Machine-tool and packaging-machine builders need an AC servo motor to turn ball screws and indexing tables directly. The axes start and stop all day, run in coolant splash and often bolt to an oil-filled gearbox. They are horizontal and need no holding with the power off. The motor must fit the flanges, couplings, cables and amplifiers already in use. It is a mid-priced product, so cost matters, but not ahead of bearing life or sealing.

The buyer is a components maker with its own assembly lines and tooling. It has machining, pressing, moulding, winding and electronics shops, and suppliers for castings, forgings, sintered parts, profiles, magnets, plating and standard parts.

| Need | Target or limit |
|---|---|
| Volume | 10,000 a year |
| Rating | 2 kW at 2000 rpm, 9.55 N m continuous |
| Peak torque; top speed | 28.6 N m; 3000 rpm |
| Amplifier | Three-phase 200 V; 12.3 A continuous, 37 A peak |
| Load inertia | 250 kg cm², at most ten times the rotor's |
| Shaft load | 510 N radial at mid-length, 250 N axial |
| Bearing life | 20,000 h at 2000 rpm |
| Feedback | 20 bits a turn, 5 V, one serial pair |
| Protection | IP67 with plugs mated, except at the shaft, which must hold back oil splash |
| Surroundings | 0 to 40 °C |
| Mounting | 130 square; pilot 110 h7 in a recess 6 deep; four 9 mm holes on a 145 circle |
| Shaft end | 22 h6 x 55, key 8 x 7 x 36, M8 thread |
| Sockets | MIL-DTL-5015, 18-10 power and 20-29 encoder, both on one side |
| Room | 215 mm behind the mounting face, 125 mm above the axis |
| Mass | 14 kg |

**Design reasoning**

**What sizes the rotor**

Torque comes from rotor volume, and the brief limits both length and inertia. A rotor 80 mm across and 115 mm long needs a shear stress at its surface of 9.55 / (2 x 0.578e-3 m³) = 8.3 kPa at rated torque and three times that at peak, which surface magnets can give. A slimmer 60 mm rotor at the same stress must be 115 x (80/60)² = 204 mm long. That makes the motor about 299 mm behind the face, against 215 allowed, and cuts the inertia to little more than half.

The inertia of the 80 mm rotor is about 19.5 kg cm² in the core, 9.8 in the magnets and 3 in the shaft and rings, so 32 in all. Ten times that covers the 250 kg cm² load.

**Winding for a fixed amplifier**

Eight poles and twelve teeth allow one coil on each tooth. A distributed winding would have to cross a pole pitch, about 38 mm at mid-slot, at each end instead of one 10 mm tooth, which costs copper and length.

Each coil has 62 turns of 0.8 mm wire. The four coils of a phase lie in parallel and the phases in star. With an estimated 2.07 mWb a pole, and 0.966 for the offset between the two rows of magnets, 4.44 x 133 Hz x 62 x 0.866 x 0.966 x 2.07e-3 gives 63.4 V a phase at 2000 rpm. At 3000 rpm that is 165 V between lines, under the 200 V supply. Torque is 3 x 63.4 / 209 = 0.91 N m per ampere.

This is what sets the stack at 115 mm. One of 100 mm would give 0.79 N m per ampere, and with its magnets hot only some 8.5 N m at 12.3 A, 11% short.

**One stator ring or twelve segments**

Separate teeth could be wound more tightly. But an aluminium housing loosens as it warms, and segments would then hang on their glue. I choose one-piece sheets, stamped from 0.5 mm M400-50A and bonded into a stack.

The winding needle must then enter through the slot mouths, so a lane 3 mm wide stays free down each slot. The price is copper fill: 62.3 mm² in a slot of 188 mm², or 33%. PET liners cover the slot walls, and moulded PBT pieces guide the end turns. A ring board joins the 24 coil ends, with no hand-tied splices.

**Holding iron in a hot aluminium body**

The housing is a sawn 6063-T6 extrusion, 153 mm long. A die-cast body with 1° of draft would leave 2.7 mm a side to machine from its bore, and it conducts heat less well.

The stack measures 122.18 ±0.055 in a 122 ±0.02 bore, so it is 0.105 to 0.255 mm tight. At 160 °C the housing grows 0.40 mm and drops over it. In service I estimate 95 W lost in copper, 52 in iron and 15 in seal and bearings. At an assumed 3 W/K, the housing runs 54 K above the air, at 94 °C on a 40 °C day. With the stack no hotter than that, the loosest pair keeps only about 0.002 mm of grip, which is next to none. Two M4 set screws in a notch of the stack therefore back up the fit; at peak torque they share 28.6 / 0.06 = 477 N.

**Magnets that stay on and do not cog**

Sixteen crowned NdFeB magnets lie in two rows on a 70 mm core. Twelve slots and eight poles cog every 15°, so the rows are offset by half of that, 7.5°. One stamped sheet makes both rows, since turning a stack end for end moves its poles by that angle. At 3000 rpm a 44 g magnet pulls outward with about 160 N. A bond and an aramid wrap 0.2 mm thick hold it, and 0.8 mm of running clearance remains.

**Bearings, and which one is fixed**

The bearing centres are 148.5 mm apart, and the radial load acts 40 mm ahead of the front one. The front bearing sees 510 x 188.5 / 148.5 = 647 N, or about 675 N with its share of the rotor. It is a 6206 and takes the axial load too: a circlip and shoulder hold its inner ring, a flange lip and a steel plate its outer ring.

Over 75 K the housing outgrows the shaft by about 0.13 mm between the bearings, so the rear 6204 floats against a 130 N wave spring. With the spring and axial load added, the front equivalent load is about 1,100 N. Against a 19.5 kN rating that gives some 46,000 h at 2000 rpm. Tight fits and heat take up running clearance, so both bearings are C3. My estimate for the worst fit is 25,000 h.

The shaft is C45. At its keyed end, taken as 18 mm round with the 8 mm thread in it, peak torque gives 16 x 28,600 x 18 / (π x (18⁴ - 8⁴)) = 26 MPa. The radial load bends the 22 mm end at its shoulder with 510 x 21 = 10,700 N mm, or 10 MPa. With a notch factor of 3 on each, √(30² + 3 x 78²) = 138 MPa, against about 250 MPa that C45 endures in reversed bending.

**Keeping water and oil out**

A 28 x 40 x 5 lip seal runs on a track larger than the 22 mm end, so the lip passes the open keyway untouched. At 3000 rpm it rubs at 4.4 m/s. O-rings close both housing joints and the seal retainer, with 1.5 mm cord in a 1.15 mm gland. Under the encoder cover and connector block, metal pads stop 1 mm nitrile gaskets at 0.8 mm, so screw torque cannot crush them.

**Reading the angle behind the rear bearing**

A separate encoder with its own bearings would need a coupling and more length. Here a glass disc sits on a hub on the shaft end, 24 mm behind the centre of the rear bearing, and a board behind it reads the track. The 0.02 mm play of the hub can put the track 0.01 mm off centre. On a 13 mm radius that is 2.6 arc minutes, far more than one count, and disc bonding can add to it. Centring the disc as it is bonded cures only its own share, since the hub goes on later; the rest must be calibrated out.

**What 10,000 a year pays for**

That volume carries progressive dies for both laminations, moulds for the insulators and encoder ring, and die-casting tools in A380 for the flange, retainer, bracket, cover and block. Castings get draft, walls of mostly 3 to 4 mm, and 0.6 to 1.4 mm of stock on the flat faces that are machined. The shaft is turned, then ground on its seats. Bearings, seals, magnets, disc, winding sensor, sockets and screws are bought.

**Wiring, assembly and service**

Three 2 mm² leads run from the power socket through the hollow block and a silicone grommet to the ring board. The earth lead ends under its own screw on bare housing metal. Five thin wires join the encoder socket to a keyed plug. Two more run from a temperature sensor in the winding, through the ring board and a 4 mm hole in the rear bracket, to the encoder board. A dab of silicone must hold them off the edge of that hole; it isn't in the model yet. No wire crosses a moving joint.

The stator is wound and shrunk in, then the block is fitted and the leads soldered from the open rear. The rear bracket closes that end, with the sensor's wires drawn through it. The rotor and flange go in from the front on a fixture, because the magnets pull sideways. Encoder, cover and key come last. The sensor's wires are soldered from behind the encoder board, and must be unsoldered to change it. With the key out, the oil seal can be prised out from the front. The three retainer screws should stay in, since they also hold the bearing plate inside.

**Check against the brief**

Release waits for the tests, changes and open points below, first of all for the voltage of a sample and the trip on a hot winding.

- **Volume:** the processes suit 10,000 a year. The motor is not costed.
- **Continuous torque:** to be tested. Cold it is 0.91 x 12.3 = 11.2 N m, less 0.32 for iron loss, seal and bearings. Magnets at about 106 °C lose some 10%, which leaves 0.9 x 0.91 x 12.3 - 0.32 = 9.75 N m hot. That clears the need by only 2% on an estimated flux, so the voltage of a sample must be measured before the length is settled. The room behind the face leaves 5 mm for a longer stack.
- **Peak torque:** to be tested. Before saturation and drag, 37 A gives 0.91 x 37 = 33.7 N m cold and 0.9 x 33.7 = 30.3 N m hot.
- **2 kW rating:** to be tested with the continuous torque; 9.75 N m x 209 rad/s is 2.04 kW hot.
- **Top speed on 200 V:** 165 V without load is under the supply; torque at 3000 rpm is to be tested.
- **Load inertia:** met, 320 kg cm² allowed.
- **Shaft load:** met by the stresses and bearing loads above.
- **Bearing life:** not shown. The 25,000 h estimated at worst is metal fatigue; near 94 °C the grease may fail sooner, so its grade must be chosen and its life worked out, then tested.
- **20-bit feedback:** to be tested, as is its accuracy, once the board's reader and circuit are in the model. It is wired for 5 V and one pair; pins and protocol must match the amplifiers in use.
- **IP67 and oil splash:** to be tested after two changes. MS3102A sockets aren't sealed, so a sealed class must replace them. On a 94 °C motor, friction takes the seal lip past nitrile's 100 °C, so it must be FKM.
- **0 to 40 °C:** to be tested. I estimate 120 °C in the winding. The wire is class F, but PET liners age above about 130 °C and set the real ceiling.
- **Mounting and sockets:** met; the pilot is 5 mm high.
- **Shaft end:** open. As servo motors are measured, it is 55 mm from the mounting face to the tip. Only 48.5 mm of that is 22 mm across, because the seal track takes the rest. But the seal and retainer fill the 5 mm pilot, so a hub could reach 55 - 5 = 50 mm at most and loses 1.5 mm to the track. The key ends 37 mm from the tip. A coupling or pulley must stop at the track, and the buyer must say whether the longest hubs in use do; if they don't, the seal must move back.
- **Room:** met, 210 mm behind the face and 111 mm above the axis, without the mating plugs.
- **Mass:** met: about 4.5 kg of stator, 4.7 of rotor and 2.9 of other parts make 12.1 kg; 13 kg declared.

Two weak points and a hazard stay open. The tightest stator fit may slightly yield the four 2.5 mm walls of the housing when cold. The grip has almost no reserve when hot. The wall stress must be worked out before release, and the stack ground to a narrower band, which eases both. And an overheated motor can burn someone or start a fire. Even in normal service a 94 °C housing burns on touch and needs a warning label, which the model lacks. The amplifier's overload model can't feel poor cooling, so a Pt1000 sensor is bonded between two coils and read by the encoder board. At 130 °C, or if a sensor wire breaks, the board stops answering, so that the amplifier trips on a lost encoder; that has to be tested on the amplifiers in use. The sensor touches only two of the three phases. If the motor is held at a standstill with most of the current in the third, protection still rests on the overload model, so a second sensor must be added there.

design.py (build123d, millimetres) builds the pieces and their assembly, and ends with product, the parts list, where each made piece names the folder of its shop programs. Its other words: bodies: what moves as one, the first standing still; joins: how the copies of a body hold; joints: a tree, each at 0 in the pose drawn; cables: drawn only; order: each copy with the way it comes from, and how far; show: about six seconds of the product at work; stands: false if it is held, hung or bolted down; mounted: what a wall, door or bench holds; in_place: wound, tied or threaded where it sits; carries: the load of its use; yearly: how many are made in a year; spec: the ratings, loads, sizes and flows of such a product; drives: what moves each axis; tolerances: datums, sizes and fits that matter, by piece. Part 1 of 2:

FILE: design.py
"""AC servo motor, 130 mm flange: 2 kW, 2000 rpm, 200 V, twelve teeth, eight poles, optical encoder.

Pieces on the axis are drawn as seen from the rear: y up, z rearward.
A station is a distance behind the mounting face.
"""
from math import cos, radians, sin, tan

from build123d import *


# ---- Standards and shop allowances
PITCH = {3: 0.5, 4: 0.7, 6: 1.0, 8: 1.25}
CLEARANCE = {3: 3.4, 4: 4.5, 6: 6.6}
CAP_HEAD = {3: (5.5, 2.5), 4: (7, 3), 6: (10, 5)}  # ISO 4762: head diameter, key
DRILL_POINT = 140
LEAD_IN, EDGE_BREAK = 0.5, 0.3
CAST_STOCK, CAST_WALL, CAST_FILLET = 0.6, 4, 1
OUTER_DRAFT, INNER_DRAFT = 1.5, 3
SPIGOT_PLAY = 0.03
GASKET, GASKET_SEATED, PAD_PLAY = 1, 0.8, 0.3  # pads under cover and block set the squeeze
PAD_STOCK = GASKET_SEATED + CAST_STOCK

# ---- Frame
FRAME, LAND = 130, 84
AXIS_HEIGHT = FRAME / 2
NOTCH_RADIUS, LAND_EDGE = 10, 1
TIE_CIRCLE, TIE_ANGLE, TIE_THREAD, TIE_LENGTH, TIE_DEPTH = 135, 31.4, 6, 16, 14
SPIGOT_LENGTH, SPIGOT_WALL = 5, 3.5
CORD, GLAND_DEPTH, GLAND_WIDTH, GLAND_START = 1.5, 1.15, 2, 2  # O-rings and their grooves

# ---- Front flange: the 130 servo mounting face, pilot 110 h7, four holes of 9 on a 145 circle
FLANGE_THICK, EAR_THICK, CORNER_D, CORNER_BLEND = 12, 7, 163, 10
PILOT_D, PILOT_HEIGHT = 110, 5
MOUNT_CIRCLE, MOUNT_HOLE = 145, 9
TIE_COUNTERBORE, TIE_SEAT = 12, 6.7
RECESS_D, RECESS_FLOOR = 86, 2
LIP_BORE = 56
FLANGE_WEB, FLANGE_RIB, FLANGE_RIB_TOP, FLANGE_BOSS = 5.5, 3, 12, 10.5
CORE_GROOVE_R, CORE_GROOVE_WIDTH, CORE_GROOVE_FLOOR = 49, 4, -1  # cores out the pilot
CORNER_CORE_D, CORNER_CORE_AT = 8, (36.2, 54.6)
LAND_CORE_R, LAND_CORE_WIDTH, LAND_CORE_ANGLES = 63, 2.8, (14, 26)

# ---- Retainer and shaft seal, 28 x 40
RETAINER_D, RETAINER_SPIGOT, RETAINER_RELIEF, RETAINER_BORE = 84.6, 2, 46, 35
RETAINER_THICK = PILOT_HEIGHT + RECESS_FLOOR
POCKET_INNER, POCKET_OUTER, POCKET_DEPTH, POCKET_RIB, POCKET_BOSS, POCKET_DRAFT = 49.5, 71, 4.5, 8, 14.5, 4.5
POCKET_FILLET = 0.6
RETAINER_CIRCLE, RETAINER_THREAD, RETAINER_SCREW, RETAINER_COUNTERBORE, RETAINER_SEAT = 72.5, 4, 25, 8.5, 4.5
RETAINER_STEP, RETAINER_GLAND, RETAINER_PLAY = 2.5, 4, 0.2  # the rim's O-ring
BONDED_SEAL = (4.5, 7, 1)  # under each screw head
SEAL_D, SEAL_WIDTH, SEAL_RECESS, SEAL_GRIP, SEAL_PRESS = 40, 5, 0.3, 0.2, 0.25

# ---- Bearings: bore, outside, width, ball, number of balls
FRONT_BEARING = (30, 62, 16, 9.5, 9)  # 6206
REAR_BEARING = (20, 47, 14, 7.9, 8)  # 6204
FRONT_BEARING_AT, REAR_BEARING_AT = 4.5, 154
BEARING_PRESS, BEARING_PLAY = 0.01, 0.01
PLATE_D, PLATE_BORE, PLATE_THICK, PLATE_DRAW = 81, 54, 4, 0.3
PLATE_AT = FRONT_BEARING_AT + FRONT_BEARING[2]
CLIP_GROOVE_D, CLIP_GROOVE_WIDTH, CLIP_THICK = 28.6, 1.6, 1.5  # DIN 471, 30 x 1.5
SPRING_D, SPRING_BORE, SPRING_STRIP, SPRING_WAVES, SPRING_ROOM, SPRING_BITE = 46.5, 39, 0.5, 4, 2.5, 0.2

# ---- Housing
HOUSING_END = 165
HOUSING_LENGTH = HOUSING_END - FLANGE_THICK
GROOVE_WIDTH, GROOVES = 4.5, ((27.3, 6), (34.3, 2.5))  # offset from the middle of a land, depth
NOTCH_GROOVE = (60, 2.5)
FLUTE_D, FLUTE_PITCH, FLUTE_FIRST, FLUTES_LONG, FLUTES_SHORT = 0.9, 1.5, 52.5, 8, 4
HOUSING_BORE, FRONT_SEAT, EXTRUDED_BORE, SHRINK_FIT = 122, 121, 119.5, 0.18
BORE_LEAD = (0.4, 1)  # radial, axial
LEAD_SLOT, LEAD_SLOT_AT, LEAD_SLOT_RADIUS = (14, 12), 151.5, 3.5
GROMMET_WALL, GROMMET_LIP, GROMMET_GRIP, GROMMET_BARB = 0.9, 0.8, 4.5, 0.4
EARTH_AT, EARTH_THREAD, STATOR_PINS_AT, STATOR_PIN = (12.5, 136), 4, (115, 123), (4, 6)

# ---- Stator
STACK_AT, STACK, SHEET = 29, 115, 0.5
STACK_END = STACK_AT + STACK
SHEETS = round(STACK / SHEET)
TEETH, STATOR_BORE = 12, 82
STATOR_D, STATOR_BAND = HOUSING_BORE + SHRINK_FIT, [-0.055, 0.055]
HALF_SLOT = 180 / TEETH
TOOTH_WIDTH, TOOTH_NECK, TOOTH_ROOT, TIP_HEIGHT, SLOT_MOUTH, SLOT_FILLET = 10, 43.5, 54, 1.4, 3, 0.5
PEG_HOLE, PEG_AT, KEY_NOTCH = 2.5, 56.5, (4.2, 2)
# Two set screws in the notch take the torque if the housing overheats. The sheets before them have their notch down, and stop the stack from creeping back
TURNED_SHEETS = int((STATOR_PINS_AT[0] - KEY_NOTCH[0] / 2 - STACK_AT) / SHEET)
LINER, LINER_BEND, LINER_OVERHANG, LINER_SETBACK = 0.55, 0.3, 2, 0.2
INSULATOR_WALL, INSULATOR_WIDTH, INSULATOR_BACK, INSULATOR_DRAFT = 1.8, 27, 59, 0.75
SADDLE_HEIGHT, SADDLE_RADIUS, OUTER_GUIDE, INNER_GUIDE, GUIDE_NOTCH = 3, 1, 11, 9, 4
COIL_FROM, COIL_TO, WIRE, TURNS = 44.1, 53.4, 0.8, 62
NEEDLE_LANE = SLOT_MOUTH  # stays free for the winder's needle, from the bore to the floor of each slot
TAIL_AT, TAIL_PROUD = (6.5, 51.5), 1.2
BOARD_THICK = 1.6
LINK_BOARD_D, LINK_BOARD_BORE, LINK_BOARD_FLAT, TAIL_HOLE, LEAD_HOLE = 113, 70, 55, 1.1, 2.1
LINK_BOARD_AT = STACK_END + OUTER_GUIDE
LEAD_PADS = {"U": (0, 42), "V": (-7, 42), "W": (7, 42)}
# Once the coils are wound, a temperature sensor goes into the needle's lane between the fourth and the fifth
SENSOR_ANGLE, SENSOR_AT, SENSOR_HEIGHT, SENSOR_LENGTH, SENSOR_END = 105, 48, 4, 8, STACK_END + LINER_OVERHANG
SENSOR_WIRE_D, SENSOR_PITCH, SENSOR_HOLE, SENSOR_PAD, SENSOR_EXIT = 0.8, 1.8, 4, 0.7, 31  # its wires leave through the rear bracket

# ---- Rotor
POLES, ROW_SKEW = 8, 7.5
CORE_D, CORE_BORE, CORE_PRESS, CORE_RIB, CORE_HOLES = 70, 36, 0.05, (1.6, 1), (52, 3)
CORE_BORE_BAND = [-0.04, 0.03]
CORE_TAB, CORE_KEYWAY = (5.9, 2), (6, 2.2)  # width, depth
MAGNET_THICK, CROWN_RADIUS, BOND_LINE, MAGNET_END_GAP, WRAP = 5, 18, 0.05, 0.25, 0.2
MAGNET_LENGTH = STACK / 2 - 2 * MAGNET_END_GAP
CROWN_CENTRE = CORE_D / 2 + MAGNET_THICK - CROWN_RADIUS
RING_D, RING_THICK, RING_HOLES = 76, 3, (60, 5)

# ---- Shaft: end 22 h6 x 55, key 8 x 7 to DIN 6885, end hole M8
SHAFT_D, SHAFT_OUT, SHAFT_FILLET, END_THREAD, END_DEPTH = 22, 55, 1, 8, 20
TRACK_D, TRACK_FROM, TRACK_TO = 28, -6.5, 0.6
KEY_WIDTH, KEY_HEIGHT, KEY_LENGTH, KEYWAY_DEPTH, KEY_SETBACK, KEY_ANGLE = 8, 7, 36, 4, 1, 21
KEY_PRESS = 0.02
COLLAR_D, REAR_SHOULDER_D, RELIEF = 39, 26, (2, 0.25)
STUB_D, STUB_PLAY, SHAFT_END, STUB_THREAD, STUB_DEPTH = 10, 0.02, 179, 4, 10

# ---- Rear bracket, z from its joint face
BRACKET_THICK, BRACKET_EDGE = 4, 1
COVER_SEAT, COVER_PILOT_D, ENCODER_SEAT, ENCODER_PILOT_D, BRACKET_TOP, BRACKET_BORE = 5, 77, 7.5, 48, 9.5, 20
BRACKET_HUB_END = REAR_BEARING_AT - HOUSING_END
BRACKET_POCKET = BRACKET_HUB_END + REAR_BEARING[2] + SPRING_ROOM
BRACKET_BOSS, BRACKET_BOSS_END, BRACKET_RIB, BRACKET_RIB_END = 8.5, -5.5, 3, -3

# ---- Encoder cover
OVERALL_END = 210
COVER_AT = HOUSING_END + COVER_SEAT + GASKET_SEATED
COVER_LENGTH = OVERALL_END - COVER_AT
COVER_D, COVER_WALL, COVER_EDGE, COVER_DRAFT = 84, 3.2, 1.5, 1
COVER_CIRCLE, COVER_EAR, COVER_EAR_THICK, COVER_PAD, COVER_THREAD, COVER_SCREW, COVER_DEPTH = 96, 14, 5.5, 7.5, 4, 12, 6.8
TOWER_WIDTH, TOWER_TOP, TOWER_BLOCK = 40, 62, (5, 9.5)
TOWER_DEPTH = 6.2

# ---- Encoder
HUB_D, HUB_SOCKET, HUB_WEB, HUB_FLANGE, HUB_SEAT, HUB_SCREW, HUB_COUNTERBORE = 16, 6, 2.5, (24, 2), 6, 10, 8
DISC_D, DISC_TRACK, DISC_BORE, DISC_THICK = 30, 26, 14, 1
DUST_RING_HEIGHT, DUST_RING_WALL, DUST_RING_PLAY, DUST_RING_BOSS, DUST_RING_DRAFT = 16.2, 2, 0.15, 7, 0.6
ENCODER_CIRCLE, ENCODER_THREAD, ENCODER_SCREW, ENCODER_DEPTH = 57, 3, 25, 8.5
ENCODER_ANGLES = (30, 150, 270)
BOARD_PEGS, BOARD_PEG_D, BOARD_PEG_HOLE = ((-25, 0), (25, 0)), 1.5, 1.7
ENCODER_BOARD_D, BOARD_HOLE = 66, 3.2
ENCODER_BOARD_AT = HOUSING_END + ENCODER_SEAT + DUST_RING_HEIGHT
SOCKET, SOCKET_AT, PLUG, PLUG_PROUD, PLUG_PITCH, PLUG_GRIP = (13.9, 6, 5.5), 30.5, (11.8, 6.8, 4), 2, 2, 0.06  # JST PH, five ways

# ---- Connector block
BLOCK_AT, BLOCK_WIDTH, BLOCK_BASE, BLOCK_TOP_LENGTH, BLOCK_CORNER = 135, 40.4, 54, 41, 5
BLOCK_SKIRT, BLOCK_HEIGHT, BLOCK_EDGE, BLOCK_DRAFT = 11.3, 22.2, 1, 1
BLOCK_WALL, BLOCK_BOSS, BLOCK_PAD = 3, 7, 6
BLOCK_TOP = AXIS_HEIGHT + GASKET_SEATED + BLOCK_HEIGHT

# ---- Receptacles to MIL-DTL-5015, box mounting: thread, flange, hole spacing, rear barrel, pin
POWER_SHELL = (28.6, 35, 27, 25.4, 2.4)  # size 18, 1 1/8-18 UNEF
SIGNAL_SHELL = (31.8, 38, 29.4, 28.5, 1.6)  # size 20, 1 1/4-18 UNEF
SHELL_FLANGE, SHELL_HEIGHT, SHELL_NECK, SHELL_REAR, SHELL_PITCH, SHELL_PLAY = 3.2, 19, 2, 8, 25.4 / 18, 0.6
INSERT_TOP, PIN_TOP, CUP_END = 6, 19, -13
SIGNAL_AT, SHELL_THREAD, BLOCK_SCREW, TOWER_SCREW, WASHER = 190, 3, 32, 10, 0.8
POWER_PINS = {"U": (3.2, -3.2), "V": (3.2, 3.2), "W": (-3.2, 3.2), "PE": (-3.2, -3.2)}
SIGNAL_PINS = [(9 * cos(radians(90 + 360 * k / 11)), 9 * sin(radians(90 + 360 * k / 11))) for k in range(11)] + [
    (4.2 * cos(radians(60 * k)), 4.2 * sin(radians(60 * k))) for k in range(6)]
LUG_D, LUG_THICK, LUG_BARREL, LUG_REACH, LUG_ANGLE, EARTH_SCREW = 8, 0.8, 3.6, 8.5, 70, 6
LEAD_D, SIGNAL_WIRE_D, BEND_DIAMETERS = 2.3, 1.2, 3  # 2 mm2 and 0.2 mm2 in ETFE

ON_FLOOR, HANGING = (Align.CENTER, Align.CENTER, Align.MIN), (Align.CENTER, Align.CENTER, Align.MAX)


def slope(degrees):
    return tan(radians(degrees))


def polar(r, degrees):
    return r * cos(radians(degrees)), r * sin(radians(degrees))


def rotated(point, degrees):
    c, s = polar(1, degrees)
    return point[0] * c - point[1] * s, point[0] * s + point[1] * c


TIES = [polar(TIE_CIRCLE / 2, TIE_ANGLE + 90 * k) for k in range(4)]
MOUNTS = [polar(MOUNT_CIRCLE / 2, 45 + 90 * k) for k in range(4)]
RETAINER_SCREWS = [polar(RETAINER_CIRCLE / 2, 90 + 120 * k) for k in range(3)]
COVER_SCREWS = [polar(COVER_CIRCLE / 2, 45 + 90 * k) for k in range(4)]
ENCODER_SCREWS = [polar(ENCODER_CIRCLE / 2, a) for a in ENCODER_ANGLES]
TOOTH_ANGLES = [2 * HALF_SLOT * k for k in range(TEETH)]
POLE_ANGLES = [360 / POLES * k for k in range(POLES)]
TAILS = [[rotated((side * TAIL_AT[0], TAIL_AT[1]), a) for side in (1, -1)] for a in TOOTH_ANGLES]
SENSOR_PADS = [rotated((side * SENSOR_PITCH / 2, SENSOR_EXIT), SENSOR_ANGLE) for side in (1, -1)]


def shell_holes(shell):
    return [(x * shell[2] / 2, y * shell[2] / 2) for x, y in ((1, 1), (-1, 1), (-1, -1), (1, -1))]


def outline(points, plane=Plane.XY):
    """A sketch through corners (u, v), or (u, v, radius) where the corner is rounded."""
    with BuildSketch() as sketch:
        Polygon(*[p[:2] for p in points], align=None)
        for u, v, radius in (p for p in points if len(p) == 3):
            fillet(sketch.vertices().sort_by_distance((u, v, 0))[0], radius)
    return plane * sketch.sketch


def section(points):
    """The half section (r, z) of a round shape."""
    return outline(points, Plane.XZ)


def drill_depth(thread, depth):
    """The full diameter of a tap drill runs two pitches past the thread."""
    return depth + 2 * PITCH[thread]


def tapped_profile(thread, depth):
    """A blind tapped hole with a chamfered mouth, (r, depth)."""
    core, deep = (thread - PITCH[thread]) / 2, drill_depth(thread, depth)
    mouth = thread / 16
    return [(thread / 2 + mouth, 0), (thread / 2, mouth), (thread / 2, depth), (core, depth), (core, deep), (0, deep + core / slope(DRILL_POINT / 2))]


def tapped_hole(thread, depth):
    with BuildPart() as hole:
        revolve(section([(0, 0)] + [(r, -z) for r, z in tapped_profile(thread, depth)]), Axis.Z)
    return hole.part


def land_outline(plane):
    """The square with notched corners that housing and rear bracket share."""
    with BuildSketch() as sketch:
        Rectangle(FRAME, LAND)
        Rectangle(LAND, FRAME)
        fillet(sketch.vertices().filter_by(lambda v: max(abs(v.X), abs(v.Y)) > LAND / 2 + 1), LAND_EDGE)
        fillet(sketch.vertices().filter_by(lambda v: max(abs(v.X), abs(v.Y)) < LAND / 2 + 0.1), NOTCH_RADIUS)
    return plane * sketch.sketch


def spigot_profile(bore, face, way):
    """A spigot with its O-ring groove, from the joint face to its end."""
    r, floor = (bore - SPIGOT_PLAY) / 2, bore / 2 - GLAND_DEPTH
    steps = [(r, 0), (r, GLAND_START), (floor, GLAND_START), (floor, GLAND_START + GLAND_WIDTH), (r, GLAND_START + GLAND_WIDTH),
             (r, SPIGOT_LENGTH - EDGE_BREAK), (r - EDGE_BREAK, SPIGOT_LENGTH)]
    return [(x, face + way * z) for x, z in steps]


def radial_rib(r0, r1, root, top, thick, angle):
    """A drafted rib along a radius, thick at its top."""
    flare = abs(top - root) * slope(INNER_DRAFT)
    plane = Plane.YZ.offset(r0).rotated((0, 0, angle))
    plane.origin = (*polar(r0, angle), 0)
    with BuildPart() as rib:
        extrude(outline([(-thick / 2 - flare, root), (thick / 2 + flare, root), (thick / 2, top, 1), (-thick / 2, top, 1)], plane), amount=r1 - r0, dir=plane.z_dir)
    return rib.part


# ---- Front flange, z from the mounting face
FLANGE_HUB_END = PLATE_AT - PLATE_DRAW
FRONT_BORE_R = (FRONT_BEARING[1] + BEARING_PLAY) / 2
FLANGE_FACE = [(RECESS_D / 2 + EDGE_BREAK, -PILOT_HEIGHT), (PILOT_D / 2 - LEAD_IN, -PILOT_HEIGHT), (PILOT_D / 2, LEAD_IN - PILOT_HEIGHT), (PILOT_D / 2, 0), (CORNER_D / 2 + 1, 0)]
FLANGE_RECESS = [(RECESS_D / 2 + EDGE_BREAK, -PILOT_HEIGHT), (RECESS_D / 2, EDGE_BREAK - PILOT_HEIGHT), (RECESS_D / 2, RECESS_FLOOR),
                 (LIP_BORE / 2 + EDGE_BREAK, RECESS_FLOOR), (LIP_BORE / 2, RECESS_FLOOR + EDGE_BREAK), (LIP_BORE / 2, FRONT_BEARING_AT)]
FLANGE_BORE = [(FRONT_BORE_R + LEAD_IN, FLANGE_HUB_END), (FRONT_BORE_R, FLANGE_HUB_END - LEAD_IN), (FRONT_BORE_R, FRONT_BEARING_AT), (LIP_BORE / 2, FRONT_BEARING_AT)]
FLANGE_SPIGOT = spigot_profile(FRONT_SEAT, FLANGE_THICK, 1)


def front_flange_casting():
    s, f = CAST_STOCK, CAST_FILLET
    back, spigot_end, hub_end = FLANGE_THICK + s, FLANGE_THICK + SPIGOT_LENGTH + s, FLANGE_HUB_END + s
    spigot_inside, hub_r = FRONT_SEAT / 2 - SPIGOT_WALL, FRONT_BORE_R + CAST_WALL
    groove_in, groove_out = CORE_GROOVE_R - CORE_GROOVE_WIDTH / 2, CORE_GROOVE_R + CORE_GROOVE_WIDTH / 2
    with BuildPart() as flange:
        with BuildSketch(Plane.XY.offset(-s)) as square:
            Rectangle(FRAME, FRAME)
            Circle(CORNER_D / 2, mode=Mode.INTERSECT)
            fillet(square.vertices(), CORNER_BLEND)
        extrude(amount=back + s, taper=OUTER_DRAFT)
        # Corner notches leave the four ears
        with BuildSketch(Plane.XY.offset(back)):
            with GridLocations(LAND + FRAME / 2, LAND + FRAME / 2, 2, 2):
                RectangleRounded(FRAME / 2, FRAME / 2, NOTCH_RADIUS)
        extrude(amount=EAR_THICK - back, taper=INNER_DRAFT, mode=Mode.SUBTRACT)
        # Pilot, spigot and bearing hub
        revolve(section([(0, -PILOT_HEIGHT - s), (PILOT_D / 2 + s - 0.1, -PILOT_HEIGHT - s), (PILOT_D / 2 + s + 0.1, -s), (0, -s)]), Axis.Z)
        revolve(section([(0, back), (FRONT_SEAT / 2 + s + 0.1, back), (FRONT_SEAT / 2 + s - 0.1, spigot_end), (0, spigot_end)]), Axis.Z)
        revolve(section([(0, hub_end), (0, FLANGE_WEB), (hub_r + 0.8, FLANGE_WEB), (hub_r, hub_end)]), Axis.Z)
        revolve(section([(hub_r, hub_end), (hub_r + 0.8, FLANGE_WEB, 2 * f), (groove_in - 0.4, FLANGE_WEB, f), (groove_in, CORE_GROOVE_FLOOR, f),
                         (groove_out, CORE_GROOVE_FLOOR, f), (groove_out + 0.4, FLANGE_WEB - 2, f), (spigot_inside - 0.3, FLANGE_WEB - 2, 1.5 * f),
                         (spigot_inside + 0.4, hub_end)]), Axis.Z, mode=Mode.SUBTRACT)
        # Bosses for the retainer screws, and six ribs
        with BuildSketch(Plane.XY.offset(FLANGE_WEB - 1)):
            with Locations(*RETAINER_SCREWS):
                Circle(FLANGE_BOSS / 2)
        extrude(amount=hub_end - FLANGE_WEB + 1, taper=INNER_DRAFT)
        for k in range(6):
            add(radial_rib(hub_r - 1, groove_in - 1.5, FLANGE_WEB - 1, FLANGE_RIB_TOP, FLANGE_RIB, 60 * k))
            add(radial_rib(groove_in - 1.5, spigot_inside + 1, CORE_GROOVE_FLOOR - 0.5, FLANGE_RIB_TOP - 2, FLANGE_RIB - 0.5, 60 * k))
        # Cores in the corners that have no screw, and at both ends of each land
        with BuildSketch(Plane.XY.offset(back)):
            with PolarLocations(0, 4), Locations(CORNER_CORE_AT):
                Circle(CORNER_CORE_D / 2)
            first, last = LAND_CORE_ANGLES
            with PolarLocations(0, 4):
                for start in (first, -last):
                    SlotArc(Edge.make_circle(LAND_CORE_R, start_angle=start, end_angle=start + last - first), LAND_CORE_WIDTH)
        extrude(amount=CAST_WALL + 1 - back, taper=INNER_DRAFT, mode=Mode.SUBTRACT)
        # Cored leads of the screw holes
        with Locations(*[(x, y, hub_end - FLANGE_BOSS) for x, y in RETAINER_SCREWS]):
            Cone(CLEARANCE[RETAINER_THREAD] / 2 - 0.8, CLEARANCE[RETAINER_THREAD] / 2 - 0.4, FLANGE_BOSS, align=ON_FLOOR, mode=Mode.SUBTRACT)
        with Locations(*[(x, y, -s) for x, y in TIES]):
            Cone(TIE_COUNTERBORE / 2 - s + 0.2, TIE_COUNTERBORE / 2 - s - 0.3, TIE_SEAT, align=ON_FLOOR, mode=Mode.SUBTRACT)
        with Locations(*[(x, y, TIE_SEAT + 1) for x, y in TIES]):
            Cone(CLEARANCE[TIE_THREAD] / 2 - s - 0.2, CLEARANCE[TIE_THREAD] / 2 - s + 0.2, back - TIE_SEAT - 1, align=ON_FLOOR, mode=Mode.SUBTRACT)
        # Cored recess and bores
        revolve(section([(0, -PILOT_HEIGHT - s), (RECESS_D / 2 - s + 0.2, -PILOT_HEIGHT - s), (RECESS_D / 2 - s - 0.3, RECESS_FLOOR - s, f),
                         (LIP_BORE / 2 - s, RECESS_FLOOR - s), (LIP_BORE / 2 - s - 0.3, FRONT_BEARING_AT + s), (FRONT_BORE_R - s - 0.4, FRONT_BEARING_AT + s, f),
                         (FRONT_BORE_R - s + 0.3, hub_end), (0, hub_end)]), Axis.Z, mode=Mode.SUBTRACT)
    return flange.part


def make_front_flange():
    far = FRAME
    with BuildPart() as flange:
        add(front_flange_casting())
        revolve(section([(0, -far), (far, -far), (far, 0), *FLANGE_FACE[-2::-1], *FLANGE_RECESS[1:], (0, FRONT_BEARING_AT)]), Axis.Z, mode=Mode.SUBTRACT)
        revolve(section([(far, far), (far, FLANGE_THICK), *FLANGE_SPIGOT, (CORE_GROOVE_R, FLANGE_SPIGOT[-1][1]), (CORE_GROOVE_R, FLANGE_HUB_END),
                         *FLANGE_BORE, (0, FRONT_BEARING_AT), (0, far)]), Axis.Z, mode=Mode.SUBTRACT)
        face = Plane.XY.rotated((180, 0, 0))
        with Locations(*[Location((x, y, 0)) * face.location for x, y in MOUNTS]):
            CounterSinkHole(MOUNT_HOLE / 2, MOUNT_HOLE / 2 + EDGE_BREAK, EAR_THICK + 1, 90)
        with Locations(*[Location((x, y, 0)) * face.location for x, y in TIES]):
            CounterBoreHole(CLEARANCE[TIE_THREAD] / 2, TIE_COUNTERBORE / 2, TIE_SEAT, FLANGE_THICK + 1)
        with Locations(*RETAINER_SCREWS):
            Hole(CLEARANCE[RETAINER_THREAD] / 2)
    return flange.part


# ---- Retainer, z from its front face
SEAL_FLOOR = SEAL_RECESS + SEAL_WIDTH
RETAINER_END = RETAINER_THICK + RETAINER_SPIGOT
RETAINER_SPIGOT_R = (LIP_BORE - SPIGOT_PLAY) / 2
RETAINER_LAND_R = (RECESS_D - RETAINER_PLAY) / 2
RETAINER_RIM = [(SEAL_D / 2 + EDGE_BREAK, 0), (RETAINER_D / 2 - EDGE_BREAK, 0), (RETAINER_D / 2, EDGE_BREAK), (RETAINER_D / 2, RETAINER_STEP), (RETAINER_LAND_R, RETAINER_STEP)]
RETAINER_BACK = [(RETAINER_RELIEF / 2, RETAINER_END), (RETAINER_SPIGOT_R - EDGE_BREAK, RETAINER_END), (RETAINER_SPIGOT_R, RETAINER_END - EDGE_BREAK),
                 (RETAINER_SPIGOT_R, RETAINER_THICK), (RETAINER_LAND_R - EDGE_BREAK, RETAINER_THICK), (RETAINER_LAND_R, RETAINER_THICK - EDGE_BREAK)]
RETAINER_GROOVE = (RECESS_D / 2 - GLAND_DEPTH, RETAINER_GLAND, RETAINER_GLAND + GLAND_WIDTH)  # radius, from, to
RETAINER_SEAL_BORE = [(SEAL_D / 2 + EDGE_BREAK, 0), (SEAL_D / 2, 2 * EDGE_BREAK), (SEAL_D / 2, SEAL_FLOOR), (RETAINER_BORE / 2, SEAL_FLOOR), (RETAINER_BORE / 2, RETAINER_THICK)]


def pocket_faces(z):
    """The six pockets at one depth; they narrow by their draft."""
    lean = z * slope(POCKET_DRAFT)
    with BuildSketch() as pockets:
        with Locations(Rotation(0, 0, 90)):
            Circle(POCKET_OUTER / 2 - lean)
            Circle(POCKET_INNER / 2 + lean, mode=Mode.SUBTRACT)
        for angle in (0, 60, 120):
            Rectangle(POCKET_RIB + 2 * lean, RETAINER_D, rotation=angle, mode=Mode.SUBTRACT)
        with PolarLocations(RETAINER_CIRCLE / 2, len(RETAINER_SCREWS), 90):
            Circle(POCKET_BOSS / 2 + lean, mode=Mode.SUBTRACT)
        fillet(pockets.vertices(), CAST_FILLET)
    return [Pos(0, 0, z) * pockets.faces().sort_by_distance(polar(POCKET_OUTER / 2, 60 * k))[0] for k in range(6)]


def retainer_casting():
    s = CAST_STOCK
    with BuildPart() as retainer:
        revolve(section([(SEAL_D / 2 - s + 0.2, -s), (RETAINER_LAND_R + s - 0.2, -s), (RETAINER_LAND_R + s + 0.1, RETAINER_THICK + s),
                         (RETAINER_SPIGOT_R + s + 0.1, RETAINER_THICK + s, CAST_FILLET), (RETAINER_SPIGOT_R + s - 0.1, RETAINER_END + s),
                         (RETAINER_RELIEF / 2, RETAINER_END + s), (RETAINER_RELIEF / 2 - 0.3, RETAINER_THICK, CAST_FILLET),
                         (RETAINER_BORE / 2 - s - 0.2, RETAINER_THICK), (RETAINER_BORE / 2 - s, SEAL_FLOOR - s), (SEAL_D / 2 - s - 0.2, SEAL_FLOOR - s, CAST_FILLET)]), Axis.Z)
        for mouth, floor in zip(pocket_faces(-s), pocket_faces(POCKET_DEPTH)):
            with BuildPart(mode=Mode.SUBTRACT) as pocket:
                loft([mouth, floor], ruled=True)
                fillet(pocket.edges().group_by(Axis.Z)[-1], POCKET_FILLET)
    return retainer.part


def make_retainer():
    with BuildPart() as retainer:
        add(retainer_casting())
        revolve(section([*RETAINER_RIM, *RETAINER_BACK[::-1], (RETAINER_BORE / 2, RETAINER_END), *RETAINER_SEAL_BORE[-2:0:-1]]), Axis.Z, mode=Mode.INTERSECT)
        r, start, end = RETAINER_GROOVE
        revolve(section([(r, start), (RECESS_D, start), (RECESS_D, end), (r, end)]), Axis.Z, mode=Mode.SUBTRACT)
        with Locations(*[Location((x, y, 0), (180, 0, 0)) for x, y in RETAINER_SCREWS]):
            CounterBoreHole(CLEARANCE[RETAINER_THREAD] / 2, RETAINER_COUNTERBORE / 2, RETAINER_SEAT + BONDED_SEAL[2], RETAINER_END)
    return retainer.part


def make_bearing_plate():
    with BuildPart() as plate:
        with BuildSketch():
            Circle(PLATE_D / 2)
            Circle(PLATE_BORE / 2, mode=Mode.SUBTRACT)
        extrude(amount=PLATE_THICK)
        with Locations(*RETAINER_SCREWS):
            Hole(RETAINER_THREAD / 2)
    return plate.part


# ---- Housing, z from its front end; the stator stops against the step in its bore
STATOR_STOP = STACK_AT - FLANGE_THICK
HOUSING_BORE_PROFILE = [(HOUSING_BORE / 2 + BORE_LEAD[0], HOUSING_LENGTH), (HOUSING_BORE / 2, HOUSING_LENGTH - BORE_LEAD[1]), (HOUSING_BORE / 2, STATOR_STOP),
                        (FRONT_SEAT / 2, STATOR_STOP), (FRONT_SEAT / 2, BORE_LEAD[1]), (FRONT_SEAT / 2 + BORE_LEAD[0], 0)]
# Tapped holes in the top land: x, z, thread
LAND_HOLES = [(x, BLOCK_AT + y - FLANGE_THICK, SHELL_THREAD) for x, y in shell_holes(POWER_SHELL)] + [
    (-EARTH_AT[0], EARTH_AT[1] - FLANGE_THICK, EARTH_THREAD), *[(0, station - FLANGE_THICK, STATOR_PIN[0]) for station in STATOR_PINS_AT]]


def housing_section():
    """The extruded profile. Each side is the one before, turned by a quarter."""
    with BuildSketch() as profile:
        add(land_outline(Plane.XY))
        with PolarLocations(0, 4):
            for offset_x, depth in GROOVES:
                with Locations((offset_x, FRAME / 2), (-offset_x, FRAME / 2)):
                    RectangleRounded(GROOVE_WIDTH, 2 * depth, LEAD_IN, mode=Mode.SUBTRACT)
            with Locations((-NOTCH_GROOVE[0], LAND / 2)):
                RectangleRounded(GROOVE_WIDTH, 2 * NOTCH_GROOVE[1], LEAD_IN, mode=Mode.SUBTRACT)
            with Locations(*[(side * (FLUTE_FIRST + k * FLUTE_PITCH), LAND / 2) for side, count in ((1, FLUTES_LONG), (-1, FLUTES_SHORT)) for k in range(count)]):
                Circle(FLUTE_D / 2, mode=Mode.SUBTRACT)
        Circle(EXTRUDED_BORE / 2, mode=Mode.SUBTRACT)
    return profile.sketch


def make_housing():
    top = Plane(origin=(0, FRAME / 2, 0), x_dir=(-1, 0, 0), z_dir=(0, 1, 0))
    with BuildPart() as housing:
        extrude(housing_section(), amount=HOUSING_LENGTH)
        revolve(section([(0, 0), (0, HOUSING_LENGTH), *HOUSING_BORE_PROFILE]), Axis.Z, mode=Mode.SUBTRACT)
        with Locations(*[Location((x, y, z), (turn, 0, 0)) for x, y in TIES for z, turn in ((0, 180), (HOUSING_LENGTH, 0))]):
            add(tapped_hole(TIE_THREAD, TIE_DEPTH), mode=Mode.SUBTRACT)
        with BuildSketch(top):
            with Locations((0, LEAD_SLOT_AT - FLANGE_THICK)):
                RectangleRounded(*LEAD_SLOT, LEAD_SLOT_RADIUS)
            for x, z, thread in LAND_HOLES:
                with Locations((-x, z)):
                    Circle(thread / 2)
        extrude(amount=-10, mode=Mode.SUBTRACT)
    return housing.part


def lead_slot(z, grown):
    with BuildSketch() as sketch:
        RectangleRounded(LEAD_SLOT[0] + 2 * grown, LEAD_SLOT[1] + 2 * grown, LEAD_SLOT_RADIUS + grown)
    return Pos(0, 0, z) * sketch.sketch


def make_lead_grommet():
    """Lines the slot in the top land; z = 0 lies on the land, and the barb springs out under the wall."""
    with BuildPart() as grommet:
        extrude(lead_slot(0, GROMMET_LIP), amount=GROMMET_WALL)
        extrude(lead_slot(0, 0), amount=-GROMMET_GRIP)
        extrude(lead_slot(-GROMMET_GRIP, GROMMET_BARB), amount=-GROMMET_WALL, taper=25)
        extrude(lead_slot(0, -GROMMET_WALL), amount=2 * GROMMET_GRIP, both=True, mode=Mode.SUBTRACT)
    return grommet.part


# ---- Rear bracket, z from its joint face
REAR_BORE_R = (REAR_BEARING[1] + 2 * BEARING_PLAY) / 2
BRACKET_SPIGOT = spigot_profile(HOUSING_BORE, 0, -1)
BRACKET_BEARING_BORE = [(REAR_BORE_R + LEAD_IN, BRACKET_HUB_END), (REAR_BORE_R, BRACKET_HUB_END + LEAD_IN), (REAR_BORE_R, BRACKET_POCKET),
                        (BRACKET_BORE / 2, BRACKET_POCKET), (BRACKET_BORE / 2, BRACKET_TOP)]
BRACKET_BACK = [(BRACKET_BORE / 2, BRACKET_TOP), (ENCODER_PILOT_D / 2 - LEAD_IN, BRACKET_TOP), (ENCODER_PILOT_D / 2, BRACKET_TOP - LEAD_IN), (ENCODER_PILOT_D / 2, ENCODER_SEAT),
                (COVER_PILOT_D / 2 - LEAD_IN, ENCODER_SEAT), (COVER_PILOT_D / 2, ENCODER_SEAT - LEAD_IN), (COVER_PILOT_D / 2, COVER_SEAT)]


def cover_outline(plane, top, ears=True):
    """The round cover with its tower, and the four screw ears."""
    with BuildSketch() as sketch:
        Circle(COVER_D / 2)
        with Locations((0, top / 2)):
            RectangleRounded(TOWER_WIDTH, top, 2)
        fillet(sketch.vertices().filter_by(lambda v: 0 < v.Y < COVER_D / 2), 3)
        if ears:
            for k in range(4):
                SlotCenterToCenter(COVER_CIRCLE, COVER_EAR, rotation=45 + 90 * k)
    return plane * sketch.sketch


def rear_bracket_casting():
    s, f = CAST_STOCK, CAST_FILLET
    spigot_end, hub_end = -SPIGOT_LENGTH - s, BRACKET_HUB_END - s
    spigot_inside, hub_r, dish = HOUSING_BORE / 2 - SPIGOT_WALL, REAR_BORE_R + CAST_WALL, ENCODER_SEAT - CAST_WALL
    with BuildPart() as bracket:
        extrude(land_outline(Plane.XY.offset(-s)), amount=BRACKET_THICK + s, taper=OUTER_DRAFT + 1)
        chamfer(bracket.edges().group_by(Axis.Z)[-1], BRACKET_EDGE / 2)
        # Seats for the cover and the encoder
        extrude(cover_outline(Plane.XY.offset(BRACKET_THICK), TOWER_TOP + 1), amount=COVER_SEAT + s - BRACKET_THICK, taper=INNER_DRAFT + 2)
        revolve(section([(0, COVER_SEAT), (COVER_PILOT_D / 2 + s + 0.1, COVER_SEAT), (COVER_PILOT_D / 2 + s - 0.1, ENCODER_SEAT + s),
                         (ENCODER_PILOT_D / 2 + s + 0.1, ENCODER_SEAT + s), (ENCODER_PILOT_D / 2 + s - 0.1, BRACKET_TOP + s), (0, BRACKET_TOP + s)]), Axis.Z)
        # Spigot and bearing hub, with the dished web between them
        revolve(section([(0, -s), (HOUSING_BORE / 2 + s + 0.1, -s), (HOUSING_BORE / 2 + s - 0.1, spigot_end), (hub_r + 0.4, spigot_end), (hub_r, hub_end), (0, hub_end)]), Axis.Z)
        revolve(section([(hub_r - 0.05, hub_end - 1), (hub_r + 0.8, dish, 2 * f), (COVER_PILOT_D / 2 - CAST_WALL, dish, f), (COVER_PILOT_D / 2 - 1, 0, f),
                         (spigot_inside - 0.5, 0, f), (spigot_inside + 0.6, hub_end - 1)]), Axis.Z, mode=Mode.SUBTRACT)
        # Bosses for the blind screw holes, and six ribs
        for places in (COVER_SCREWS, ENCODER_SCREWS):
            with BuildSketch(Plane.XY.offset(dish + 0.2)):
                with Locations(*places):
                    Circle(BRACKET_BOSS / 2)
            extrude(amount=BRACKET_BOSS_END - dish - 0.2, taper=INNER_DRAFT)
        for k in range(6):
            add(radial_rib(hub_r - 1, spigot_inside + 1, dish + 0.1, BRACKET_RIB_END, BRACKET_RIB, 60 * k))
        # Cored bearing pocket
        revolve(section([(0, hub_end), (REAR_BORE_R - s + 0.3, hub_end), (REAR_BORE_R - s - 0.4, BRACKET_POCKET - s, f), (BRACKET_BORE / 2 - s, BRACKET_POCKET - s),
                         (BRACKET_BORE / 2 - s - 0.4, BRACKET_TOP + s), (0, BRACKET_TOP + s)]), Axis.Z, mode=Mode.SUBTRACT)
    return bracket.part


def make_rear_bracket():
    far, spigot_inside = FRAME, HOUSING_BORE / 2 - SPIGOT_WALL - 2
    with BuildPart() as bracket:
        add(rear_bracket_casting())
        revolve(section([(far, -far), (far, 0), *BRACKET_SPIGOT, (spigot_inside, -SPIGOT_LENGTH), (spigot_inside, BRACKET_HUB_END), *BRACKET_BEARING_BORE,
                         (0, BRACKET_TOP), (0, -far)]), Axis.Z, mode=Mode.SUBTRACT)
        revolve(section([(0, BRACKET_TOP), *BRACKET_BACK[1:], (far, COVER_SEAT), (far, far), (0, far)]), Axis.Z, mode=Mode.SUBTRACT)
        with Locations(*TIES):
            Hole(CLEARANCE[TIE_THREAD] / 2)
        with Locations(*[(x, y, COVER_SEAT) for x, y in COVER_SCREWS]):
            add(tapped_hole(COVER_THREAD, COVER_DEPTH), mode=Mode.SUBTRACT)
        with Locations(*[(x, y, ENCODER_SEAT) for x, y in ENCODER_SCREWS]):
            add(tapped_hole(ENCODER_THREAD, ENCODER_DEPTH), mode=Mode.SUBTRACT)
        with Locations(rotated((0, SENSOR_EXIT), SENSOR_ANGLE)):
            Hole(SENSOR_HOLE / 2)
    return bracket.part


# ---- Encoder cover, z from its sealing face
TOWER_CAST = TOWER_TOP + 1.2
TOWER_CENTRE = SIGNAL_AT - COVER_AT
TOWER_BORE, TOWER_BORE_DEPTH = SIGNAL_SHELL[3] + SHELL_PLAY, TOWER_BLOCK[1] + 3


def cover_room(plane):
    """Inside the cover; the blocks in the tower's corners take the receptacle screws."""
    half, roof = TOWER_WIDTH / 2 - COVER_WALL, TOWER_TOP - COVER_WALL
    side = [(half, 0), (half, TOWER_TOP - TOWER_BLOCK[1], 2), (half - TOWER_BLOCK[0], TOWER_TOP - TOWER_BLOCK[1], 1), (half - TOWER_BLOCK[0], roof, 2)]
    with BuildSketch() as sketch:
        Circle(COVER_D / 2 - COVER_WALL)
        add(outline(side + [(-p[0], *p[1:]) for p in side[::-1]]))
        fillet(sketch.vertices().filter_by(lambda v: 0 < v.Y < COVER_D / 2), 5)
    return plane * sketch.sketch


def encoder_cover_casting():
    base = Plane.XY.offset(-PAD_STOCK)
    with BuildPart() as cover:
        extrude(cover_outline(base, TOWER_CAST, ears=False), amount=COVER_LENGTH + PAD_STOCK, taper=COVER_DRAFT)
        fillet(cover.edges().group_by(Axis.Z)[-1], COVER_EDGE - 0.3)
        with BuildSketch(base):
            for angle in (45, 135):
                SlotCenterToCenter(COVER_CIRCLE, COVER_EAR, rotation=angle)
        extrude(amount=COVER_EAR_THICK + PAD_STOCK, taper=INNER_DRAFT)
        with BuildPart(mode=Mode.SUBTRACT) as room:
            extrude(cover_room(base), amount=COVER_LENGTH - COVER_WALL + PAD_STOCK, taper=OUTER_DRAFT)
            fillet(room.edges().group_by(Axis.Z)[-1], CAST_FILLET - 0.2)
    return cover.part


def make_encoder_cover():
    top = Plane(origin=(0, TOWER_TOP, TOWER_CENTRE), x_dir=(-1, 0, 0), z_dir=(0, 1, 0))
    with BuildPart() as cover:
        add(encoder_cover_casting())
        split(bisect_by=Plane.XY, keep=Keep.TOP)
        split(bisect_by=top, keep=Keep.BOTTOM)
        with Locations(*COVER_SCREWS):
            Cylinder(COVER_PAD / 2, GASKET_SEATED, align=HANGING)
            Hole(CLEARANCE[COVER_THREAD] / 2)
        with BuildSketch(top):
            Circle(TOWER_BORE / 2)
        extrude(amount=-TOWER_BORE_DEPTH, mode=Mode.SUBTRACT)
        with Locations(*[top.location * Location(p) for p in shell_holes(SIGNAL_SHELL)]):
            add(tapped_hole(SHELL_THREAD, TOWER_DEPTH), mode=Mode.SUBTRACT)
    return cover.part


def cover_gasket_outline():
    with BuildSketch() as sketch:
        add(cover_outline(Plane.XY, TOWER_TOP))
        with Locations((0, TOWER_TOP / 2)):
            RectangleRounded(TOWER_WIDTH - 2 * COVER_WALL, TOWER_TOP - 2 * COVER_WALL, 2, mode=Mode.SUBTRACT)
        Circle(COVER_D / 2 - COVER_WALL, mode=Mode.SUBTRACT)
        with Locations(*COVER_SCREWS):
            Circle((COVER_PAD + PAD_PLAY) / 2, mode=Mode.SUBTRACT)
    return sketch.sketch


def make_cover_gasket():
    with BuildPart() as gasket:
        extrude(cover_gasket_outline(), amount=GASKET)
    return gasket.part


# ---- Connector block, z up from its sealing face
BLOCK_BORE = POWER_SHELL[3] + SHELL_PLAY


def block_sections(inset, draft, top):
    """Base, shoulder and top of the block, or of the room inside it."""
    run = (BLOCK_BASE - BLOCK_TOP_LENGTH) / (BLOCK_HEIGHT - BLOCK_SKIRT)
    rows = []
    for z in (-PAD_STOCK, BLOCK_SKIRT - inset / 4, top):
        lean = 2 * (inset + z * slope(draft))
        with BuildSketch(Plane.XY.offset(z)) as row:
            RectangleRounded(BLOCK_WIDTH - lean, BLOCK_BASE - lean - run * max(z - BLOCK_SKIRT + inset / 4, 0) * 0.94, BLOCK_CORNER - inset - z * slope(draft))
        rows.append(row.sketch)
    return rows


def connector_block_casting():
    roof = BLOCK_HEIGHT - BLOCK_WALL
    with BuildPart() as block:
        loft(block_sections(0, BLOCK_DRAFT, BLOCK_HEIGHT), ruled=True)
        fillet(block.edges().group_by(Axis.Z)[-1], BLOCK_EDGE)
        with BuildPart(mode=Mode.SUBTRACT):
            loft(block_sections(BLOCK_WALL, OUTER_DRAFT + 1, roof), ruled=True)
            with BuildSketch(Plane.XY.offset(roof)):
                with Locations(*[(x * (1 + BLOCK_BOSS / POWER_SHELL[2]), y) for x, y in shell_holes(POWER_SHELL)]):
                    SlotCenterToCenter(BLOCK_BOSS, BLOCK_BOSS + 1)
            extrude(amount=-roof - PAD_STOCK, taper=OUTER_DRAFT + 1, mode=Mode.SUBTRACT)
        with Locations((0, 0, roof)):
            Cone(BLOCK_BORE / 2 + 0.3, BLOCK_BORE / 2, BLOCK_WALL, align=ON_FLOOR, mode=Mode.SUBTRACT)
    return block.part


def make_connector_block():
    with BuildPart() as block:
        add(connector_block_casting())
        split(bisect_by=Plane.XY, keep=Keep.TOP)
        # The bare pads stand on the bare land, and earth the block
        with Locations(*shell_holes(POWER_SHELL)):
            Cylinder(BLOCK_PAD / 2, GASKET_SEATED, align=HANGING)
            Hole(CLEARANCE[SHELL_THREAD] / 2)
    return block.part


def block_gasket_outline():
    web = BLOCK_WALL + 0.2
    with BuildSketch() as sketch:
        RectangleRounded(BLOCK_WIDTH, BLOCK_BASE, BLOCK_CORNER)
        # The corners of the window lie round the block's pads
        RectangleRounded(BLOCK_WIDTH - 2 * web, POWER_SHELL[2] + BLOCK_PAD + 2 * PAD_PLAY, BLOCK_PAD / 2, mode=Mode.SUBTRACT)
        RectangleRounded(POWER_SHELL[2] - BLOCK_PAD, BLOCK_BASE - 2 * web, BLOCK_CORNER - web, mode=Mode.SUBTRACT)
    return sketch.sketch


def make_block_gasket():
    with BuildPart() as gasket:
        extrude(block_gasket_outline(), amount=GASKET)
    return gasket.part


# ---- Stator. A tooth points down the y axis to the bore
MOUTH_CORNER = rotated((-SLOT_MOUTH / 2, STATOR_BORE / 2), -HALF_SLOT)
TIP_CORNER = rotated((-SLOT_MOUTH / 2, STATOR_BORE / 2 + TIP_HEIGHT), -HALF_SLOT)
# One flank of a slot that is centred on the y axis: tip, neck and root of the tooth beside it
SLOT_FLANK = [rotated(p, HALF_SLOT) for p in (TIP_CORNER, (TOOTH_WIDTH / 2, TOOTH_NECK), (TOOTH_WIDTH / 2, TOOTH_ROOT))]
SLOT_WALL = SLOT_FLANK + [(0, TOOTH_ROOT / cos(radians(HALF_SLOT)))] + [(-x, y) for x, y in SLOT_FLANK[::-1]]

SLOT = [(-SLOT_MOUTH / 2, STATOR_BORE / 2 - 1), SLOT_WALL[0], *[(*p, SLOT_FILLET) for p in SLOT_WALL[1:3]], SLOT_WALL[3],
        *[(*p, SLOT_FILLET) for p in SLOT_WALL[4:6]], SLOT_WALL[6], (SLOT_MOUTH / 2, STATOR_BORE / 2 - 1)]


def make_stator_lamination():
    """One ring of twelve teeth, which a needle winds through the slot mouths."""
    with BuildPart() as lamination:
        with BuildSketch():
            Circle(STATOR_D / 2)
            Circle(STATOR_BORE / 2, mode=Mode.SUBTRACT)
            with PolarLocations(0, TEETH, HALF_SLOT):
                add(outline(SLOT), mode=Mode.SUBTRACT)
            with PolarLocations(PEG_AT, TEETH):
                Circle(PEG_HOLE / 2, mode=Mode.SUBTRACT)
            with Locations((0, HOUSING_BORE / 2)):
                Rectangle(KEY_NOTCH[0], 2 * KEY_NOTCH[1], mode=Mode.SUBTRACT)
        extrude(amount=SHEET)
    return lamination.part


def make_slot_liner():
    with BuildPart() as liner:
        with BuildSketch():
            with BuildLine():
                FilletPolyline(*SLOT_WALL, radius=LINER_BEND + LINER)
                offset(amount=LINER, side=Side.RIGHT)
            make_face()
            # Both edges lie behind the tooth tips, out of the needle's way
            with Locations((0, STATOR_BORE / 2 + TIP_HEIGHT)):
                Rectangle(NEEDLE_LANE + 2 * LINER_SETBACK, 2 * TIP_HEIGHT, mode=Mode.SUBTRACT)
        extrude(amount=STACK + 2 * LINER_OVERHANG, dir=(0, 0, 1))
    return liner.part


def make_tooth_insulator():
    wall, half = INSULATOR_WALL, TOOTH_WIDTH / 2
    with BuildPart() as insulator:
        # Saddle under the end turns, with its window
        top_half = half - SADDLE_HEIGHT * slope(INSULATOR_DRAFT)
        extrude(outline([(-half, 0), (half, 0), (top_half, SADDLE_HEIGHT, SADDLE_RADIUS), (-top_half, SADDLE_HEIGHT, SADDLE_RADIUS)], Plane.XZ.offset(-TOOTH_ROOT - 1)),
                amount=TOOTH_ROOT - TOOTH_NECK + 1.5, dir=(0, -1, 0))
        with BuildSketch(Plane.XY.offset(SADDLE_HEIGHT)):
            with Locations((0, (TOOTH_NECK + TOOTH_ROOT) / 2)):
                RectangleRounded(TOOTH_WIDTH - 2 * SADDLE_RADIUS - 0.4, TOOTH_ROOT - TOOTH_NECK - 1, 1)
        extrude(amount=-SADDLE_HEIGHT, taper=INNER_DRAFT, mode=Mode.SUBTRACT)
        # Inner guide, on the tooth's tip; its ends are flush with the slot mouths
        with BuildSketch():
            add(outline([(-MOUTH_CORNER[0], MOUTH_CORNER[1]), MOUTH_CORNER, TIP_CORNER, (half, TOOTH_NECK), (-half, TOOTH_NECK), (-TIP_CORNER[0], TIP_CORNER[1])]))
            Circle(STATOR_BORE / 2 + EDGE_BREAK, mode=Mode.SUBTRACT)
        extrude(amount=INNER_GUIDE, taper=INSULATOR_DRAFT)
        # Outer guides, on a foot that lies on the yoke
        with BuildSketch():
            with Locations((0, (TOOTH_ROOT + 1 + INSULATOR_BACK) / 2)):
                RectangleRounded(INSULATOR_WIDTH / 2, INSULATOR_BACK - TOOTH_ROOT - 1, 0.8)
        extrude(amount=wall, taper=INNER_DRAFT)
        with BuildSketch():
            with Locations((0, TOOTH_ROOT + wall / 2)):
                RectangleRounded(INSULATOR_WIDTH, wall, 0.5)
        extrude(amount=OUTER_GUIDE, taper=INSULATOR_DRAFT)
        extrude(outline([(-GUIDE_NOTCH / 2, SADDLE_HEIGHT + 1, 1), (GUIDE_NOTCH / 2, SADDLE_HEIGHT + 1, 1), (GUIDE_NOTCH / 2 + 0.5, OUTER_GUIDE), (-GUIDE_NOTCH / 2 - 0.5, OUTER_GUIDE)],
                        Plane.XZ.offset(-TOOTH_ROOT)), amount=wall, dir=(0, 1, 0), mode=Mode.SUBTRACT)
        # Peg into the yoke
        with Locations((0, PEG_AT, -wall)):
            Cone(PEG_HOLE / 2 - 0.3, PEG_HOLE / 2 - 0.1, wall, align=ON_FLOOR)
    return insulator.part


def make_coil():
    """The turns on one tooth, z from the middle of the stack; both ends stand out to the rear."""
    width, length = TOOTH_WIDTH + 2 * LINER, STACK + 2 * SADDLE_HEIGHT
    build = COIL_FROM * slope(HALF_SLOT) - NEEDLE_LANE / 2 / cos(radians(HALF_SLOT)) - width / 2
    with BuildPart() as coil:
        # It thickens toward the yoke, so that its flanks run along the needle's lane
        with BuildSketch(Plane.XZ.offset(-COIL_FROM)):
            RectangleRounded(width + 2 * build, length + 2 * build, SADDLE_RADIUS + build)
        extrude(amount=COIL_FROM - COIL_TO, taper=-HALF_SLOT)
        with BuildSketch(Plane.XZ):
            RectangleRounded(width, length, SADDLE_RADIUS)
        extrude(amount=-TOOTH_ROOT, mode=Mode.SUBTRACT)
        fillet(coil.faces().filter_by(Axis.Y).edges(), WIRE / 2)
        with Locations(*[(x, y, length / 2) for x, y in TAILS[0]]):
            Cylinder(WIRE / 2, OUTER_GUIDE - SADDLE_HEIGHT + BOARD_THICK + TAIL_PROUD, align=ON_FLOOR)
    return coil.part


def make_connection_board():
    """Joins the coil ends into three phases and a star point."""
    with BuildPart() as board:
        with BuildSketch():
            Circle(LINK_BOARD_D / 2)
            Circle(LINK_BOARD_BORE / 2, mode=Mode.SUBTRACT)
            with Locations((0, LINK_BOARD_FLAT)):
                Rectangle(LINK_BOARD_D, LINK_BOARD_D, align=(Align.CENTER, Align.MIN), mode=Mode.SUBTRACT)
        extrude(amount=BOARD_THICK)
        with Locations(*[p for pair in TAILS for p in pair]):
            Hole(TAIL_HOLE / 2)
        with Locations(*LEAD_PADS.values()):
            Hole(LEAD_HOLE / 2)
        with Locations(rotated((0, SENSOR_AT), SENSOR_ANGLE)):
            Hole(SENSOR_HOLE / 2)
    return board.part


# ---- Rotor
def make_rotor_lamination():
    """A gap between ribs is centred half the skew off the tab, so that a stack put on back to front is the second row."""
    with BuildPart() as lamination:
        with BuildSketch():
            Circle(CORE_D / 2)
            with PolarLocations(CORE_D / 2, POLES, 180 / POLES + ROW_SKEW / 2):
                Rectangle(2 * CORE_RIB[1], CORE_RIB[0])
            Circle(CORE_BORE / 2, mode=Mode.SUBTRACT)
            with Locations((0, CORE_BORE / 2)):
                RectangleRounded(CORE_TAB[0], 2 * CORE_TAB[1], EDGE_BREAK)
        extrude(amount=SHEET)
        with PolarLocations(CORE_HOLES[0] / 2, POLES // 2):
            Hole(CORE_HOLES[1] / 2)
    return lamination.part


def make_magnet():
    with BuildPart() as magnet:
        with BuildSketch():
            with Locations((0, CROWN_CENTRE)):
                Circle(CROWN_RADIUS)
            Circle(CORE_D / 2 + BOND_LINE, mode=Mode.SUBTRACT)
            apex = (CORE_RIB[0] / 2 + 2 * BOND_LINE) / sin(radians(180 / POLES))
            add(outline([(0, apex), *[(x, y + apex) for x, y in (polar(CORE_D, 90 - 180 / POLES), polar(CORE_D, 90 + 180 / POLES))]]), mode=Mode.INTERSECT)
        extrude(amount=MAGNET_LENGTH)
    return magnet.part


def make_magnet_wrap():
    """Roving wound tight over the crowns of one row."""
    with BuildPart() as wrap:
        for radius, mode in ((CROWN_RADIUS + WRAP, Mode.ADD), (CROWN_RADIUS, Mode.SUBTRACT)):
            with BuildSketch():
                RegularPolygon(CROWN_CENTRE, POLES)
                offset(amount=radius)
            extrude(amount=MAGNET_LENGTH, mode=mode)
    return wrap.part


def make_balance_ring():
    with BuildPart() as ring:
        revolve(section([(CORE_BORE / 2, 0), (RING_D / 2, 0), (RING_D / 2, RING_THICK), (CORE_BORE / 2 + EDGE_BREAK, RING_THICK), (CORE_BORE / 2, RING_THICK - EDGE_BREAK)]), Axis.Z)
        with PolarLocations(RING_HOLES[0] / 2, POLES):
            Hole(RING_HOLES[1] / 2)
    return ring.part


# ---- Shaft, z from the mounting face
FRONT_SEAT_R, REAR_SEAT_R = (FRONT_BEARING[0] + BEARING_PRESS) / 2, (REAR_BEARING[0] + BEARING_PRESS) / 2
CORE_SEAT_R, STUB_R = (CORE_BORE + CORE_PRESS) / 2, (STUB_D - STUB_PLAY) / 2
COLLAR_END, CORE_SEAT_END, REAR_SEAT_END = STACK_AT - RING_THICK, STACK_END + RING_THICK + 1.5, REAR_BEARING_AT + REAR_BEARING[2] + 1
KEYWAY_END, CORE_KEYWAY_END = KEY_SETBACK + KEY_LENGTH - SHAFT_OUT, COLLAR_END + EDGE_BREAK
SHAFT_FRONT = [(SHAFT_D / 2 - LEAD_IN, -SHAFT_OUT), (SHAFT_D / 2, LEAD_IN - SHAFT_OUT), (SHAFT_D / 2, TRACK_FROM, SHAFT_FILLET), (TRACK_D / 2 - LEAD_IN, TRACK_FROM),
               (TRACK_D / 2, TRACK_FROM + 1), (TRACK_D / 2, TRACK_TO), (FRONT_SEAT_R - EDGE_BREAK, TRACK_TO), (FRONT_SEAT_R, TRACK_TO + EDGE_BREAK),
               (FRONT_SEAT_R, PLATE_AT), (COLLAR_D / 2 - LEAD_IN, PLATE_AT), (COLLAR_D / 2, PLATE_AT + LEAD_IN)]
